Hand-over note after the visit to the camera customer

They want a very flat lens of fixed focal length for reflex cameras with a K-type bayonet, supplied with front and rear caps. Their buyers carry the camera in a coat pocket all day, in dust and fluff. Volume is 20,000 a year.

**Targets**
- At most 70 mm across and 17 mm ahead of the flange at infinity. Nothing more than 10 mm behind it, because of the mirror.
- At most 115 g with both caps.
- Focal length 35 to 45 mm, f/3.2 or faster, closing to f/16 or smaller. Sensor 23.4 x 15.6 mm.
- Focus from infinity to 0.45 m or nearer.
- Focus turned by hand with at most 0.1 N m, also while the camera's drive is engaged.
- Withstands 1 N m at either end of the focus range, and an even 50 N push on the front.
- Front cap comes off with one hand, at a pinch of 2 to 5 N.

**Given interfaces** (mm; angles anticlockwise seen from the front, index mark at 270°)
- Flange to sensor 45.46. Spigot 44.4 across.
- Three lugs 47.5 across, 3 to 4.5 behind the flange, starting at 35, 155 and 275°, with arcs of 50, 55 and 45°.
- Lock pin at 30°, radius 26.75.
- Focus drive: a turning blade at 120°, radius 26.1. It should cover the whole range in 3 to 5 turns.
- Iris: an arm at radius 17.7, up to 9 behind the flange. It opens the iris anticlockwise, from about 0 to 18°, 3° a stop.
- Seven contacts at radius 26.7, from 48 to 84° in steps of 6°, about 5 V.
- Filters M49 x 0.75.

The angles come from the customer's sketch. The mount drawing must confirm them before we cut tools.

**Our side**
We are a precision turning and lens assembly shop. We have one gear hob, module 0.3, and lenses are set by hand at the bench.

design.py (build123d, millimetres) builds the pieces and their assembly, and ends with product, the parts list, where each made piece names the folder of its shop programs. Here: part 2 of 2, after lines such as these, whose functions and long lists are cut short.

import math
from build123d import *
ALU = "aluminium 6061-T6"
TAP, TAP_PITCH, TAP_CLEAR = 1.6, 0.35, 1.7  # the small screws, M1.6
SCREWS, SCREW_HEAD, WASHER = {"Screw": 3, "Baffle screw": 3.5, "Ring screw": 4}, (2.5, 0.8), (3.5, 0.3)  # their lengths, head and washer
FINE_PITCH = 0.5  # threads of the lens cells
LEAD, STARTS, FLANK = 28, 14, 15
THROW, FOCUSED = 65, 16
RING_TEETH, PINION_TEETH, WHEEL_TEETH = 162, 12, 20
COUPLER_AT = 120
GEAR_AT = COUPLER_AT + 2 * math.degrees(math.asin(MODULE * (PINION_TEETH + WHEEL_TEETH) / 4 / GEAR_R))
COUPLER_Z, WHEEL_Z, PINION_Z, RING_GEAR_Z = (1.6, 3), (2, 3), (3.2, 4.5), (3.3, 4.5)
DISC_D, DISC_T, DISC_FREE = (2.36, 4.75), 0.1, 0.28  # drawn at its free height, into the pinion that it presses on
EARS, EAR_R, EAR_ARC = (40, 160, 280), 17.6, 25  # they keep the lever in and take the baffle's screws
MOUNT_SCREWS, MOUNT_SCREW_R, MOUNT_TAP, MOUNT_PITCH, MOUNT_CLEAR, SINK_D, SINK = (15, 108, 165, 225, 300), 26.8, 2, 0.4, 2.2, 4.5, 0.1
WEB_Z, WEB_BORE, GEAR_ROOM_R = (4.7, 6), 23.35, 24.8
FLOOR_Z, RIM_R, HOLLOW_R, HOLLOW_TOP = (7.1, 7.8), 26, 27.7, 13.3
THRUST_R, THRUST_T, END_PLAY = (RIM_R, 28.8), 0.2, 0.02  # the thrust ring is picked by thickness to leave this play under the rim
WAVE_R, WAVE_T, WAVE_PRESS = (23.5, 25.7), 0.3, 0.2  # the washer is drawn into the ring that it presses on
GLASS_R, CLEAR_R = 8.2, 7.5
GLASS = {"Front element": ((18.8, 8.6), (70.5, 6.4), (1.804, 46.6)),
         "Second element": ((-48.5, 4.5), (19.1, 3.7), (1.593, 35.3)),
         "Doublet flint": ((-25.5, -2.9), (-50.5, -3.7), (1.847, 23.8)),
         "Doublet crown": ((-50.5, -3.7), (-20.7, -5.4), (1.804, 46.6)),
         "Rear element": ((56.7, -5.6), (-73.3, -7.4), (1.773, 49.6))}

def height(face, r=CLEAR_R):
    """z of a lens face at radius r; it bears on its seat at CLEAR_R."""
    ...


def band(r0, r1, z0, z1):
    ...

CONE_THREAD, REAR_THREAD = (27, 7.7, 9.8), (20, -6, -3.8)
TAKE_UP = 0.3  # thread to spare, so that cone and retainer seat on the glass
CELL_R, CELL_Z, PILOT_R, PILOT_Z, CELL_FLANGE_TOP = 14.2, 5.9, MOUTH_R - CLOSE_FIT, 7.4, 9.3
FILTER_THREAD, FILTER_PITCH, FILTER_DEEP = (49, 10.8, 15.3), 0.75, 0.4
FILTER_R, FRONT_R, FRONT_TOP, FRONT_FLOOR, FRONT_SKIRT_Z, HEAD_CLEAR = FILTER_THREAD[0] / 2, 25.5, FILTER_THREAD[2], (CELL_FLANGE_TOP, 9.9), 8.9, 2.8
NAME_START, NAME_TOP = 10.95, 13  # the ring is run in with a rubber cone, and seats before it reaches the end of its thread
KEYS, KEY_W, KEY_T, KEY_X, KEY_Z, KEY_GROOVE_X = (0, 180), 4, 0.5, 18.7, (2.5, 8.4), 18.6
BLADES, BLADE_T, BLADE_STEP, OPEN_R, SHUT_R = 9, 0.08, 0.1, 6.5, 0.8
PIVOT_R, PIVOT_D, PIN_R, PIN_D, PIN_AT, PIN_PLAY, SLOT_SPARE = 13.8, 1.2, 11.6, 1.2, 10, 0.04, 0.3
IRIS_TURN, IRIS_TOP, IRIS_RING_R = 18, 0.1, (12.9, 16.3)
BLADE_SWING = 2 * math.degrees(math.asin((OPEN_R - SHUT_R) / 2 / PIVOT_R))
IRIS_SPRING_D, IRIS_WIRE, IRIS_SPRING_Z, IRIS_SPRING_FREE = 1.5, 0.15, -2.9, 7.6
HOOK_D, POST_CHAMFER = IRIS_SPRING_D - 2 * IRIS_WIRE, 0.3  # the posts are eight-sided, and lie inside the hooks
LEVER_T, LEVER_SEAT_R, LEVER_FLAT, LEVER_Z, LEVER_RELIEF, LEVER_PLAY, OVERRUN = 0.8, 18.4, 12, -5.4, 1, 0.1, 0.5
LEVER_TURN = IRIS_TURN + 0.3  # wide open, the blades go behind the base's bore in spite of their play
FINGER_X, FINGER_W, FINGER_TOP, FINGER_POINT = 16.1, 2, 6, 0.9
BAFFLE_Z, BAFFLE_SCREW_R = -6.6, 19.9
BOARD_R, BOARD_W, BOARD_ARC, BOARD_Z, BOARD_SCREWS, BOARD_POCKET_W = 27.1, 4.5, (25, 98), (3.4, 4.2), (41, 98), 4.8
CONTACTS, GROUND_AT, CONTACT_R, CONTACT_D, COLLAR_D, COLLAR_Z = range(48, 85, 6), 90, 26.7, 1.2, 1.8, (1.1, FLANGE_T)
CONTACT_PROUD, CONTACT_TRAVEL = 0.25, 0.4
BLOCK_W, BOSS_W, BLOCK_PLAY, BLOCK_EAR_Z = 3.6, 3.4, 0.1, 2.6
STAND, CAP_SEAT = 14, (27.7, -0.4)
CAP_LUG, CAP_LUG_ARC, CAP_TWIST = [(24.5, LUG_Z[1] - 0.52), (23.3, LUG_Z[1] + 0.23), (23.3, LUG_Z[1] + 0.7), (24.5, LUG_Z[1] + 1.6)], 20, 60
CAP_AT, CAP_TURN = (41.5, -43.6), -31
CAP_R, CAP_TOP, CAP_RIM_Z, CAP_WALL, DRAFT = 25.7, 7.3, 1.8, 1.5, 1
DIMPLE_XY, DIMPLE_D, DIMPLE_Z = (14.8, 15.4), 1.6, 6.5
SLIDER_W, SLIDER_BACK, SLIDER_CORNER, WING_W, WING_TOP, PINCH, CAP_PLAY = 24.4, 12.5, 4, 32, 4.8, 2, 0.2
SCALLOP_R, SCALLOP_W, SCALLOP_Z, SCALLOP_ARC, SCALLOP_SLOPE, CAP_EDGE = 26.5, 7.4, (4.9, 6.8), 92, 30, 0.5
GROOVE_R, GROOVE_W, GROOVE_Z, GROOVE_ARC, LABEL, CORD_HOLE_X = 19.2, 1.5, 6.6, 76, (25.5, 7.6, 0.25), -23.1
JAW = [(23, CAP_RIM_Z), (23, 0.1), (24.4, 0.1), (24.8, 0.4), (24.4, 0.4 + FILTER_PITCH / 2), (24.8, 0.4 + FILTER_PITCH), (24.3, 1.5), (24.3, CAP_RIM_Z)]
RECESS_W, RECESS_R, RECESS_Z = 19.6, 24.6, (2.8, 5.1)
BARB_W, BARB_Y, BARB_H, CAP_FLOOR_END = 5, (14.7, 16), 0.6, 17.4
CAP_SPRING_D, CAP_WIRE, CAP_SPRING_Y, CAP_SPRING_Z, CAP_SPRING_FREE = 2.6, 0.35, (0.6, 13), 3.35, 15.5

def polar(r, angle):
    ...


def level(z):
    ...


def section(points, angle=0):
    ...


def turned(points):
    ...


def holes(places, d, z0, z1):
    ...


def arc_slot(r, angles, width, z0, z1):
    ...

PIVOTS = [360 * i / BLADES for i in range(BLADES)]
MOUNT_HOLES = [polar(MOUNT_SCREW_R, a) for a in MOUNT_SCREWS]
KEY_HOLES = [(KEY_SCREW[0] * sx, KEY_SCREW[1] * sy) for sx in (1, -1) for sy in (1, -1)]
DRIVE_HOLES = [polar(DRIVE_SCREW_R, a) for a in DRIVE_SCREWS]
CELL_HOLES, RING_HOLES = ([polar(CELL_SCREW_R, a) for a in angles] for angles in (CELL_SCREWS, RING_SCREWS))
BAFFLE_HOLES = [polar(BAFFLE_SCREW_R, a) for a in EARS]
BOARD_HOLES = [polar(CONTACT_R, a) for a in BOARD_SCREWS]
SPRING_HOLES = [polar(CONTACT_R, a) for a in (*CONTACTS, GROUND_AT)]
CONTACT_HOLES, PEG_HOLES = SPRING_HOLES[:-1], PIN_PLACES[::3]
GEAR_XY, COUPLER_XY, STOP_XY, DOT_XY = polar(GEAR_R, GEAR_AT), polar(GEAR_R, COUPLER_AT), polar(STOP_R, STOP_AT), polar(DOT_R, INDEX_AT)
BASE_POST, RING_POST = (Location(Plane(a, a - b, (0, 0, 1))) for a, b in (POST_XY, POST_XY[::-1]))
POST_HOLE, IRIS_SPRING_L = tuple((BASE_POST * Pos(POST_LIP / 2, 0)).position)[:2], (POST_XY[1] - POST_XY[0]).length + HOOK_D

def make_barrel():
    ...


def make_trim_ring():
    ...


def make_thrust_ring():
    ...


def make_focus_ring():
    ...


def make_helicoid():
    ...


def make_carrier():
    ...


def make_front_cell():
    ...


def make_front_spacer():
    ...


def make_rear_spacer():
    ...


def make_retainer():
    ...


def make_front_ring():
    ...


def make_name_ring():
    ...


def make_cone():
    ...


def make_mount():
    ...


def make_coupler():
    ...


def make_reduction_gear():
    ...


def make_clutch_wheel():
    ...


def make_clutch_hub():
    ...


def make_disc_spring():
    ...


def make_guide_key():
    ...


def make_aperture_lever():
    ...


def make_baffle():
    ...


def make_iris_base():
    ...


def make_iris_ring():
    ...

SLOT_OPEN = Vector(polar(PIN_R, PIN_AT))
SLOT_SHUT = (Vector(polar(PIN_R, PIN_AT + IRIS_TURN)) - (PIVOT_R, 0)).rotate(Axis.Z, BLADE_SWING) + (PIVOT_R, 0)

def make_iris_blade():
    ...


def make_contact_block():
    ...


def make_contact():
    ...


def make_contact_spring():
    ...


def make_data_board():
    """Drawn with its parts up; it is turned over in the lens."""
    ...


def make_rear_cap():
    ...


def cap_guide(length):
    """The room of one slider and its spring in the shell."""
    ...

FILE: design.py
def make_cap_shell():
    slot_back, floor_z, under = SLIDER_BACK - PINCH, 0.6, CAP_TOP - CAP_WALL
    with BuildPart() as housings:  # round the guides and springs
        with BuildSketch(level(floor_z)):
            with Locations((0, slot_back + 9), (0, -slot_back - 9)):
                Rectangle(WING_W + 2.6, 20.2)
            Rectangle(CAP_SPRING_D + 2, 2 * slot_back)
        extrude(amount=under - floor_z + 0.2, taper=-DRAFT)
        Cylinder(23.2, 2 * CAP_TOP, mode=Mode.INTERSECT)
    with BuildPart() as scallop:  # the rim is bevelled between the sliders; the bevel runs out round
        with BuildSketch(level(SCALLOP_Z[1])):
            with BuildLine():
                path = CenterArc((0, 0), SCALLOP_R, -SCALLOP_ARC / 2, SCALLOP_ARC)
            SlotArc(path, SCALLOP_W)
        extrude(amount=SCALLOP_Z[0] - SCALLOP_Z[1], taper=90 - SCALLOP_SLOPE)
    with BuildPart() as groove:
        add(arc_slot(GROOVE_R, (-GROOVE_ARC / 2, GROOVE_ARC / 2), GROOVE_W, GROOVE_Z, CAP_TOP + 1))
        fillet(groove.edges().group_by(Axis.Z)[0], GROOVE_W / 2 - 0.1)
    with BuildPart() as shell:
        with BuildSketch(Plane.XZ) as profile:
            with BuildLine():
                crown = TangentArc((12, CAP_TOP), (CAP_R - 0.2, 6.2), tangent=(1, 0))
                ceiling = TangentArc((12, under), (22.7, 5), tangent=(1, 0))
                Polyline(crown @ 1, (CAP_R, CAP_RIM_Z), (23.9, CAP_RIM_Z), (23.85, 0), (22.8, 0), ceiling @ 1)
                Polyline(crown @ 0, (0, CAP_TOP), (0, under), ceiling @ 0)
            make_face()
            fillet(profile.vertices().sort_by_distance((*tuple(crown @ 1)[:2], 0))[0], CAP_EDGE)
        revolve(axis=Axis.Z)
        add(housings)
        with BuildSketch():  # gaps in the spigot, at the cord hole
            with Locations((22.7, 0), (-22.7, 0)):
                Rectangle(3.4, 8)
        extrude(amount=4.5, taper=DRAFT, mode=Mode.SUBTRACT)
        for angle in (0, 180):
            add(Rot(Z=angle) * scallop.part, mode=Mode.SUBTRACT)
            add(Rot(Z=angle) * groove.part, mode=Mode.SUBTRACT)
            add(Rot(Z=angle) * cap_guide(CAP_R), mode=Mode.SUBTRACT)
            with BuildSketch(level(WING_TOP).rotated((0, 0, angle))):  # opening of the slider
                with Locations((0, slot_back)):
                    RectangleRounded(SLIDER_W + 2 * CAP_PLAY, CAP_R, SLIDER_CORNER + CAP_PLAY, align=(Align.CENTER, Align.MIN))
            extrude(amount=CAP_TOP, mode=Mode.SUBTRACT)
            with BuildSketch(Plane.XY.rotated((0, 0, angle))):  # room for the jaw, window for the barb
                with Locations((0, CAP_FLOOR_END)):
                    Rectangle(SLIDER_W + 2 * CAP_PLAY, CAP_R, align=(Align.CENTER, Align.MIN))
                with Locations((0, BARB_Y[1])):
                    Rectangle(BARB_W + 1, BARB_Y[1] - BARB_Y[0] + PINCH + 0.1, align=(Align.CENTER, Align.MAX))
            extrude(amount=CAP_RIM_Z, mode=Mode.SUBTRACT)
        lips = shell.edges().filter_by_position(Axis.Z, CAP_TOP - 1, CAP_TOP).filter_by(lambda edge: abs(edge.center().Y) > slot_back - CAP_PLAY)
        fillet(lips.filter_by_position(Axis.X, -SLIDER_W / 2 - 2 * CAP_PLAY, SLIDER_W / 2 + 2 * CAP_PLAY), 0.3)
        with BuildSketch(level(CAP_TOP)):  # recess of the label
            Circle(LABEL[0] / 2)
            Rectangle(2 * CAP_R, LABEL[1], mode=Mode.INTERSECT)
        extrude(amount=-LABEL[2], mode=Mode.SUBTRACT)
        add(holes([DIMPLE_XY], DIMPLE_D, DIMPLE_Z, CAP_TOP), mode=Mode.SUBTRACT)
        with BuildSketch(level(4)):
            with Locations((CORD_HOLE_X, 0)):
                SlotOverall(3, 1.2, rotation=90)
        extrude(amount=CAP_TOP, mode=Mode.SUBTRACT)
    return shell.part


def make_cap_slider():
    with BuildPart() as jaw:
        revolve(section(JAW), Axis.Z, 180)
        Box(SLIDER_W, 2 * CAP_R, CAP_TOP, mode=Mode.INTERSECT)
    with BuildPart() as recess:  # for the fingertip that pinches from the rim
        with BuildSketch(Plane.XZ):
            with Locations((0, sum(RECESS_Z) / 2)):
                RectangleRounded(RECESS_W, RECESS_Z[1] - RECESS_Z[0], CAP_EDGE)
        extrude(amount=-CAP_R - 1)
        Cylinder(RECESS_R, 2 * CAP_TOP, mode=Mode.SUBTRACT)
    with BuildPart() as slider:
        with BuildSketch(level(CAP_RIM_Z)) as body:
            with Locations((0, SLIDER_BACK)):
                RectangleRounded(SLIDER_W, CAP_R, SLIDER_CORNER, align=(Align.CENTER, Align.MIN))
            Circle(CAP_R, mode=Mode.INTERSECT)
            fillet(body.vertices().sort_by(Axis.Y)[-2:], 0.6)
        extrude(amount=CAP_TOP - CAP_RIM_Z)
        with BuildSketch(level(CAP_TOP)) as pocket:  # for the fingertip
            with Locations((0, SLIDER_BACK + 1.6)):
                RectangleRounded(SLIDER_W - 3, CAP_R, SLIDER_CORNER - 1.4, align=(Align.CENTER, Align.MIN))
            Circle(CAP_R - 2.2, mode=Mode.INTERSECT)
            fillet(pocket.vertices().group_by(Axis.Y)[-1], 0.8)
        extrude(amount=CAP_RIM_Z + 1.1 - CAP_TOP, mode=Mode.SUBTRACT)
        draft(slider.faces() - slider.faces().filter_by(Plane.XY), level(CAP_RIM_Z), DRAFT)
        for face in slider.faces().filter_by(Plane.XY).sort_by(Axis.Z)[1:]:
            fillet(face.edges(), 0.5)
        with BuildSketch(level(CAP_RIM_Z)):  # wings
            Circle(CAP_R - 0.1)
            with Locations((0, SLIDER_BACK + 1)):
                Rectangle(WING_W, CAP_R, align=(Align.CENTER, Align.MIN), mode=Mode.INTERSECT)
            Rectangle(SLIDER_W - 2, 3 * CAP_R, mode=Mode.SUBTRACT)
        extrude(amount=WING_TOP - CAP_RIM_Z)
        add(jaw)
        add(recess, mode=Mode.SUBTRACT)
        with BuildSketch(Plane.XZ.offset(-CAP_SPRING_Y[1])):  # seat of the spring
            with Locations((0, CAP_SPRING_Z - 2)):
                SlotCenterToCenter(4, CAP_SPRING_D + CAP_PLAY, rotation=90)
        extrude(amount=1, mode=Mode.SUBTRACT)
        with BuildSketch(Plane.YZ):
            Polygon((BARB_Y[0], CAP_RIM_Z), (BARB_Y[1] - 0.4, CAP_RIM_Z - BARB_H), (BARB_Y[1], CAP_RIM_Z - BARB_H), (BARB_Y[1], CAP_RIM_Z), align=None)
        extrude(amount=BARB_W / 2, both=True)
    return slider.part


def make_iris_spring():
    return turned(band(IRIS_SPRING_D / 2 - IRIS_WIRE, IRIS_SPRING_D / 2, 0, IRIS_SPRING_L))


def make_cap_spring():
    return turned(band(CAP_SPRING_D / 2 - CAP_WIRE, CAP_SPRING_D / 2, 0, CAP_SPRING_Y[1] - CAP_SPRING_Y[0]))


def make_element(name):
    """A bought lens; a hollow outer face has a flat land outside its clear aperture."""
    front, rear, _ = GLASS[name]
    with BuildPart() as element:
        with BuildSketch(Plane.XZ):
            with BuildLine():
                ends = []
                for face, way in ((front, 1), (rear, -1)):
                    r = CLEAR_R if face[0] * way < 0 and face != GLASS["Doublet flint"][1] else GLASS_R
                    ThreePointArc(*[(x, height(face, x)) for x in (0, r / 2, r)])
                    ends.append([(r, height(face, r))] * (r < GLASS_R) + [(GLASS_R, height(face, r))])
                Polyline(*ends[0], *ends[1][::-1])
                Line((0, front[1]), (0, rear[1]))
            make_face()
        revolve(axis=Axis.Z)
    return element.part


def make_wave_washer():
    wave = (FLOOR_Z[0] + WAVE_PRESS - WEB_Z[1] - WAVE_T) / 2
    rims = [Edge.make_spline([(*polar(r, a), wave + wave * math.cos(math.radians(3 * a))) for a in range(0, 360, 10)], periodic=True) for r in WAVE_R]
    with BuildPart() as washer:
        extrude(Face.make_surface_from_curves(*rims), amount=WAVE_T, dir=(0, 0, 1))
    return washer.part


def make_screw(length):
    with BuildPart() as screw:
        Cylinder(SCREW_HEAD[0] / 2, SCREW_HEAD[1], align=(Align.CENTER, Align.CENTER, Align.MIN))
        fillet(screw.edges().group_by(Axis.Z)[-1], 0.2)
        with Locations((0, 0, SCREW_HEAD[1])):
            Box(2 * SCREW_HEAD[0], 0.4, SCREW_HEAD[1], mode=Mode.SUBTRACT)
        Cylinder(TAP / 2, length, align=(Align.CENTER, Align.CENTER, Align.MAX))
        chamfer(screw.edges().group_by(Axis.Z)[0], 0.2)
    return screw.part


def make_washer():
    return turned(band(TAP_CLEAR / 2, WASHER[0] / 2, 0, WASHER[1]))


def make_mount_screw():
    with BuildPart() as screw:
        revolve(section([(0, 0), (2.24, 0), (1, -1.24), (1, -4.8), (0.8, -5), (0, -5)]), Axis.Z)
        with BuildSketch():
            RegularPolygon(0.65, 6, major_radius=False)
        extrude(amount=-0.8, mode=Mode.SUBTRACT)
    return screw.part


def meshed(angle, teeth, toward, mate_teeth):
    """The angle of a gear that meshes, in the direction toward, with one that stands at angle."""
    return toward + 180 + 180 / mate_teeth + (toward - angle) * teeth / mate_teeth


if __name__ == "__main__":
    lens, flip = Pos(Z=STAND), Rot(X=180)
    focus, block = lens * Rot(Z=-FOCUSED), lens * Pos(Z=LEAD * FOCUSED / 360)
    cap = Pos(*CAP_AT) * Rot(Z=CAP_TURN)
    sliders = [cap, cap * Rot(Z=180)]
    gear_turn = meshed(-FOCUSED, RING_TEETH, GEAR_AT, PINION_TEETH)
    coupler_turn = meshed(gear_turn, WHEEL_TEETH, (GEAR_AT + COUPLER_AT) / 2 - 90, PINION_TEETH)
    reduction = lens * Pos(*GEAR_XY) * Rot(Z=gear_turn)
    blades = [block * Rot(Z=a) * Pos(PIVOT_R, 0, IRIS_TOP + 0.02 + i * BLADE_STEP) * Rot(Z=-BLADE_SWING) * Pos(-PIVOT_R, 0) for i, a in enumerate(PIVOTS)]
    iris_spring = block * BASE_POST * Pos(HOOK_D / 2, 0, IRIS_SPRING_Z) * Rot(Y=-90) * Rot(Z=90)
    screw, baffle_screw, ring_screw = (make_screw(length) for length in SCREWS.values())
    mount_screw, washer, key, blade = make_mount_screw(), make_washer(), make_guide_key(), make_iris_blade()
    contact, contact_spring = make_contact(), make_contact_spring()
    slider, cap_spring = make_cap_slider(), make_cap_spring()
    assembly = Compound(children=[
        lens * make_barrel(),  # Barrel-1
        lens * make_trim_ring(),  # Trim ring-1
        focus * make_focus_ring(),  # Focus ring-1
        focus * make_helicoid(),  # Helicoid-1
        lens * Pos(Z=WEB_Z[1]) * make_wave_washer(),  # Wave washer-1
        lens * Pos(Z=WEB_Z[1]) * make_thrust_ring(),  # Thrust ring-1
        block * make_carrier(),  # Carrier-1
        block * make_front_cell(),  # Front cell-1
        block * make_front_spacer(),  # Front spacer-1
        block * make_rear_spacer(),  # Rear spacer-1
        block * make_retainer(),  # Retainer-1
        block * make_front_ring(),  # Front ring-1
        block * make_name_ring(),  # Name ring-1
        block * make_cone(),  # Cone-1
        block * make_element("Front element"),  # Front element-1
        block * make_element("Second element"),  # Second element-1
        block * make_element("Doublet flint"),  # Doublet flint-1
        block * make_element("Doublet crown"),  # Doublet crown-1
        block * make_element("Rear element"),  # Rear element-1
        block * make_iris_base(),  # Iris base-1
        block * make_iris_ring(),  # Iris ring-1
        *[place * blade for place in blades],  # Iris blade
        *[lens * Rot(Z=a) * key for a in KEYS],  # Guide key
        lens * make_mount(),  # Mount-1
        lens * make_aperture_lever(),  # Aperture lever-1
        iris_spring * make_iris_spring(),  # Iris spring-1
        lens * make_baffle(),  # Baffle-1
        reduction * make_reduction_gear(),  # Reduction gear-1
        reduction * Pos(Z=WHEEL_Z[1]) * make_disc_spring(),  # Disc spring-1
        reduction * make_clutch_wheel(),  # Clutch wheel-1
        reduction * make_clutch_hub(),  # Clutch hub-1
        lens * Pos(*COUPLER_XY) * Rot(Z=coupler_turn) * make_coupler(),  # Coupler-1
        lens * make_contact_block(),  # Contact block-1
        lens * Pos(Z=BOARD_Z[1]) * flip * make_data_board(),  # Data board-1
        *[lens * Pos(*xy) * contact for xy in CONTACT_HOLES],  # Contact
        *[lens * Pos(*xy, COLLAR_Z[1]) * contact_spring for xy in SPRING_HOLES],  # Contact spring
        *[focus * Pos(*xy, FLOOR_Z[1]) * washer for xy in DRIVE_HOLES],  # Washer
        *[focus * Pos(*xy, FLOOR_Z[1] + WASHER[1]) * ring_screw for xy in DRIVE_HOLES],  # Ring screw
        *[block * Pos(*xy, FRONT_FLOOR[1]) * ring_screw for xy in RING_HOLES],  # Ring screw
        *[block * Pos(*xy, CELL_FLANGE_TOP) * screw for xy in CELL_HOLES],  # Screw
        lens * Pos(*STOP_XY, WEB_Z[1] + THRUST_T) * screw,  # Screw-4
        *[lens * Pos(*xy, KEY_Z[0]) * flip * screw for xy in KEY_HOLES],  # Screw
        *[lens * Pos(*xy, BLOCK_EAR_Z) * flip * screw for xy in BOARD_HOLES],  # Screw
        *[lens * Pos(*xy, BAFFLE_Z) * flip * baffle_screw for xy in BAFFLE_HOLES],  # Baffle screw
        *[lens * Pos(*xy, SINK) * flip * mount_screw for xy in MOUNT_HOLES],  # Mount screw
        lens * make_rear_cap(),  # Rear cap-1
        cap * make_cap_shell(),  # Cap shell-1
        *[place * slider for place in sliders],  # Cap slider
        *[place * Pos(0, CAP_SPRING_Y[0], CAP_SPRING_Z) * Rot(X=-90) * cap_spring for place in sliders],  # Cap spring
    ])

    UP, DOWN, AXIS = [0, 0, 1], [0, 0, -1], [0, 0, STAND]
    SILVER, BLACK, PLASTIC = "#d8d8d6 anodised aluminium", "#141416 anodised", "black plastic"

    def point(place, *xyz):
        return list((place * Pos(*xyz)).position)

    def way(place, *xyz):
        return list((place * Pos(*xyz)).position - place.position)

    def copies(name, first, last):
        return [f"{name}-{i}" for i in range(first, last + 1)]

    def put(names, side, travel=20, **more):
        return {"put": [names] if isinstance(names, str) else names, "from": side, "travel": travel, **more}

    def thread(male, d, z0, z1, pitch=FINE_PITCH):
        return {"male": male, "d": d, "pitch": pitch, "from": [0, 0, z0], "to": [0, 0, z1]}

    def made(name, material, finish, **more):
        return {name: {"folder": name.lower().replace(" ", "_"), "material": material, "finish": finish, **more}}

    stroke, pins = LEAD / 360, list(enumerate(CONTACT_HOLES, 1))
    product = {
        "name": "Pancake lens 40 mm f/2.8 with caps",
        "yearly": 20000,
        "pieces": {
            **made("Barrel", ALU, SILVER),
            **made("Trim ring", ALU, "#c8202c anodised aluminium"),
            **made("Focus ring", ALU, SILVER),
            **made("Helicoid", ALU, "#55554f anodised"),
            **made("Thrust ring", "brass C260", "brass"),
            **made("Carrier", ALU, BLACK, threads=[thread(True, REAR_THREAD[0], REAR_THREAD[1] + TAKE_UP, REAR_THREAD[2])]),
            **made("Front cell", ALU, BLACK, threads=[thread(False, *CONE_THREAD)]),
            **made("Front spacer", ALU, BLACK),
            **made("Rear spacer", ALU, BLACK),
            **made("Retainer", ALU, BLACK, threads=[thread(False, *REAR_THREAD)]),
            **made("Front ring", ALU, SILVER, inside=BLACK, threads=[thread(False, *FILTER_THREAD, FILTER_PITCH)]),
            **made("Name ring", ALU, BLACK, threads=[thread(True, FILTER_THREAD[0], NAME_START, NAME_TOP, FILTER_PITCH)]),
            **made("Cone", ALU, BLACK, threads=[thread(True, CONE_THREAD[0], CONE_THREAD[1] + TAKE_UP, CONE_THREAD[2])]),
            **made("Iris base", "PC", PLASTIC),
            **made("Iris ring", "acetal (POM)", PLASTIC),
            **made("Iris blade", "spring steel", "blackened steel"),
            **made("Guide key", "brass C260", "brass"),
            **made("Mount", "brass C360", "chrome"),
            **made("Aperture lever", "stainless steel 304", "stainless steel"),
            **made("Iris spring", "stainless steel 304", "stainless steel"),
            **made("Baffle", "ABS", PLASTIC),
            **made("Reduction gear", "stainless steel 303", "stainless steel"),
            **made("Clutch wheel", "brass C360", "brass"),
            **made("Clutch hub", "stainless steel 303", "stainless steel"),
            **made("Coupler", "stainless steel 303", "stainless steel"),
            **made("Contact block", "PBT-GF30", PLASTIC),
            **made("Data board", "FR4", "green"),
            **made("Contact", "brass C260", "gold"),
            **made("Contact spring", "stainless steel 304", "gold"),
            **made("Rear cap", "PP", "#1c1c1c plastic"),
            **made("Cap shell", "ABS", "#2c2d30 plastic"),
            **made("Cap slider", "ABS", "#2c2d30 plastic"),
            **made("Cap spring", "stainless steel 304", "stainless steel"),
            **{name: {"bought": f"coated glass lens {2 * GLASS_R} mm, radii {front[0]} and {rear[0]}, index {index}, Abbe number {abbe}",
                      "material": "glass", "finish": "clear glass"} for name, (front, rear, (index, abbe)) in GLASS.items()},
            "Wave washer": {"bought": "wave spring washer 51.4 x 47 x 0.3, free height 1.9, 3 N at height 1.1",
                            "material": "spring steel", "finish": "bright steel", "grams": 0.8, "flexible": True},
            "Disc spring": {"bought": f"disc spring {DISC_D[1]} x {DISC_D[0]} x {DISC_T}, free height {DISC_FREE}, 11 N at height 0.2",
                            "material": "spring steel", "finish": "bright steel", "flexible": True},
            "Washer": {"bought": "washer ISO 7092, 1.7 x 3.5 x 0.3, stainless", "material": "stainless steel 304", "finish": "stainless steel"},
            **{name: {"bought": f"spectacle screw M1.6 x {length}, head 2.5, slotted, stainless", "material": "stainless steel 304", "finish": "stainless steel",
                      "threads": [thread(True, TAP, 0, -length, TAP_PITCH)]} for name, length in SCREWS.items()},
            "Mount screw": {"bought": "ISO10642 M2x5"},
        },
        "bodies": {
            "frame": ["Barrel-1"],
            "focus ring": ["Focus ring-1", "Helicoid-1", *copies("Ring screw", 1, 3), *copies("Washer", 1, 3)],
            "optics": [*[f"{name}-1" for name in ("Carrier", "Front cell", "Front spacer", "Rear spacer", "Retainer", "Front ring", "Name ring", "Cone", "Iris base", *GLASS)],
                       *copies("Screw", 1, 3), *copies("Ring screw", 4, 6)],
            "reduction gear": ["Reduction gear-1", "Clutch hub-1", "Disc spring-1"],
            "clutch wheel": ["Clutch wheel-1"],
            "coupler": ["Coupler-1"],
            "lever": ["Aperture lever-1"],
            "iris ring": ["Iris ring-1"],
            **{f"blade {i}": [f"Iris blade-{i}"] for i in range(1, BLADES + 1)},
            **{f"contact {i}": [f"Contact-{i}"] for i, _ in pins},
            **{f"slider {i}": [f"Cap slider-{i}"] for i in (1, 2)},
        },
        # The sliders snap in past their barbs and then slide. The rear cap's domes snap past the lugs. Lacquer locks screws and threaded rings
        "joins": [["Trim ring-1", "Barrel-1", "glue"], ["Doublet crown-1", "Doublet flint-1", "glue"], *[[c, "Cap shell-1", "snap"] for c in copies("Cap slider", 1, 2)],
                  ["Iris base-1", "Carrier-1", "glue"], ["Clutch hub-1", "Reduction gear-1", "press"], ["Rear cap-1", "Mount-1", "snap"]],

        "joints": [
            {"name": "focus", "type": "hinge", "on": "frame", "moves": "focus ring", "at": AXIS, "axis": DOWN, "range": [-FOCUSED, THROW - FOCUSED],
             "holds_by": ["Wave washer-1", "Focus ring-1"]},
            {"name": "extension", "type": "slide", "on": "frame", "moves": "optics", "at": AXIS, "axis": UP, "range": [-FOCUSED * stroke, (THROW - FOCUSED) * stroke]},
            {"name": "reduction", "type": "hinge", "on": "frame", "moves": "reduction gear", "at": point(lens, *GEAR_XY, WHEEL_Z[1]), "axis": UP},
            {"name": "clutch", "type": "hinge", "on": "frame", "moves": "clutch wheel", "at": point(lens, *GEAR_XY, WHEEL_Z[1]), "axis": UP,
             "holds_by": ["Disc spring-1", "Clutch wheel-1"]},
            {"name": "autofocus", "type": "hinge", "on": "frame", "moves": "coupler", "at": point(lens, *COUPLER_XY, WHEEL_Z[1]), "axis": UP},
            {"name": "aperture", "type": "hinge", "on": "frame", "moves": "lever", "at": point(lens, 0, 0, LEVER_Z), "axis": UP, "range": [0, LEVER_TURN]},
            {"name": "iris", "type": "hinge", "on": "optics", "moves": "iris ring", "at": point(block, 0, 0, 0), "axis": UP},
            *[{"name": f"swing {i}", "type": "hinge", "on": "iris ring", "moves": f"blade {i}", "at": point(place, PIVOT_R, 0, 0), "axis": UP}
              for i, place in enumerate(blades, 1)],
            *[{"name": f"touch {i}", "type": "slide", "on": "frame", "moves": f"contact {i}", "at": point(lens, *xy, COLLAR_Z[0]), "axis": UP,
               "range": [0, CONTACT_TRAVEL]} for i, xy in pins],
            *[{"name": f"pinch {i}", "type": "slide", "on": "frame", "moves": f"slider {i}", "at": point(place, 0, SLIDER_BACK, CAP_SPRING_Z),
               "axis": way(place, 0, -1, 0), "range": [0, PINCH]} for i, place in enumerate(sliders, 1)],
        ],
        "stops": [
            *[{"joint": "focus", "at": at, "between": ["Focus ring-1", "Screw-4"]} for at in (-FOCUSED, THROW - FOCUSED)],
            {"joint": "aperture", "at": 0, "between": ["Iris ring-1", "Carrier-1"]},
            {"joint": "aperture", "at": LEVER_TURN, "between": ["Aperture lever-1", "Baffle-1"]},
            *[{"joint": f"touch {i}", "at": at, "between": [f"Contact-{i}", stop]} for i, _ in pins for at, stop in ((0, "Contact block-1"), (CONTACT_TRAVEL, "Data board-1"))],
            *[{"joint": f"pinch {i}", "at": at, "between": [f"Cap slider-{i}", "Cap shell-1"]} for i in (1, 2) for at in (0, PINCH)],
        ],
        "couples": [
            {"follows": "extension", "drive": "focus", "ratio": stroke, "starts": STARTS, "between": ["Carrier-1", "Helicoid-1"]},
            {"follows": "reduction", "drive": "focus", "ratio": RING_TEETH / PINION_TEETH, "between": ["Reduction gear-1", "Helicoid-1"]},
            {"follows": "clutch", "drive": "reduction", "ratio": 1, "friction": True, "between": ["Clutch wheel-1", "Clutch hub-1"]},
            {"follows": "autofocus", "drive": "clutch", "ratio": -WHEEL_TEETH / PINION_TEETH, "between": ["Coupler-1", "Clutch wheel-1"]},
        ],
        "loops": [
            {"between": ["lever", "iris ring"], "type": "slot", "at": point(block, LEVER_T / 2 - FINGER_X, 0, 0), "axis": [1, 0, 0], "along": UP},
            *[{"between": [f"blade {i}", "optics"], "type": "slot", "at": point(place, *SLOT_SHUT), "axis": UP, "along": way(place, *(SLOT_OPEN - SLOT_SHUT))}
              for i, place in enumerate(blades, 1)],
        ],
        "springs": [
            {"copy": "Iris spring-1", "from": ["optics", point(iris_spring, 0, 0, 0)], "to": ["iris ring", point(iris_spring, 0, 0, IRIS_SPRING_L)]},
            *[{"copy": f"Contact spring-{i}", "from": [f"contact {i}", point(lens, *xy, COLLAR_Z[1])], "to": ["frame", point(lens, *xy, BOARD_Z[0])]} for i, xy in pins],
            *[{"copy": f"Cap spring-{i}", "from": ["frame", point(place, 0, CAP_SPRING_Y[0], CAP_SPRING_Z)],
               "to": [f"slider {i}", point(place, 0, CAP_SPRING_Y[1], CAP_SPRING_Z)]} for i, place in enumerate(sliders, 1)],
        ],
        # The carrier enters at the start that brings it within 1 mm of its height. Infinity is set from the front, with the mount on and the front ring off
        "order": [
            {"group": "doublet", "steps": [{"put": ["Doublet flint-1"]}, put("Doublet crown-1", DOWN)]},
            {"group": "front cell", "steps": [{"put": ["Front cell-1"]}, *[put(f"{name}-1", UP) for name in ("Second element", "Front spacer", "Front element", "Cone")]]},
            {"group": "optics", "steps": [
                {"put": ["Carrier-1"]}, *[put(name, DOWN) for name in ("@doublet", "Rear spacer-1", "Rear element-1", "Retainer-1")],
                *[put(name, UP) for name in ("Iris base-1", "Iris ring-1", *copies("Iris blade", 1, BLADES), "@front cell", copies("Screw", 1, 3))],
                put("Iris spring-1", DOWN)]},
            {"group": "clutch", "steps": [{"put": ["Reduction gear-1"]}, *[put(f"{name}-1", DOWN) for name in ("Disc spring", "Clutch wheel", "Clutch hub")]]},
            {"group": "contacts", "steps": [{"put": ["Contact block-1"]}, *[put(copies(name, 1, len(pins)), UP) for name in ("Contact", "Contact spring")]]},
            {"group": "mount", "steps": [{"put": ["Mount-1"]}, put("Aperture lever-1", DOWN), put("Baffle-1", DOWN), put(copies("Baffle screw", 1, len(EARS)), DOWN)]},
            {"put": ["Barrel-1"]}, put("Trim ring-1", UP), put("Thrust ring-1", UP), put("Screw-4", UP),
            put("Helicoid-1", DOWN), put("Wave washer-1", UP), put("Focus ring-1", UP), put(copies("Washer", 1, 3), UP), put(copies("Ring screw", 1, 3), UP),
            put("@optics", UP, 25, lead=LEAD, at=AXIS), put(copies("Guide key", 1, 2), DOWN), put(copies("Screw", 5, 8), DOWN),
            put("Data board-1", DOWN), put("@contacts", DOWN), put(copies("Screw", 9, 10), DOWN), put(f"Contact spring-{len(SPRING_HOLES)}", DOWN),
            put("@clutch", DOWN), put("Coupler-1", DOWN), put("@mount", DOWN, 25), put(copies("Mount screw", 1, len(MOUNT_SCREWS)), DOWN),
            put("Front ring-1", UP), put(copies("Ring screw", 4, 6), UP), put("Name ring-1", UP),
            put("Rear cap-1", DOWN, turn={"at": AXIS, "axis": UP, "angle": -CAP_TWIST}),
            put("Cap shell-1", UP),
            *[put(f"Cap {name}-{i}", way(place, 0, 1, 0), 30) for i, place in enumerate(sliders, 1) for name in ("spring", "slider")],
        ],
        "spec": {"size": [None, None, STAND + 15 + FOCUSED * stroke], "grams": 102, "volts": 5, "mates": [["Front ring-1", "M49x0.75"]],
                 "work": [{"drive": "focus", "by": "finger", "out": "extension", "travel": 5, "newtons": 1}],
                 "loads": [{"joint": "focus", "newton_metres": 1}, {"joint": "aperture", "newtons": 10}, {"on": "Front ring-1", "newtons": 50, "way": DOWN}]},
        "show": [
            {"move": {"aperture": IRIS_TURN}, "seconds": 1},
            {"move": {"focus": THROW - FOCUSED}, "seconds": 1.5},
            {"move": {"focus": -FOCUSED}, "seconds": 1.5},
            {"move": {"aperture": 0, "focus": 0}, "seconds": 1},
            {"move": {"pinch 1": PINCH, "pinch 2": PINCH}, "seconds": 0.5},
            {"move": {"pinch 1": 0, "pinch 2": 0}, "seconds": 0.5},
        ],
    }
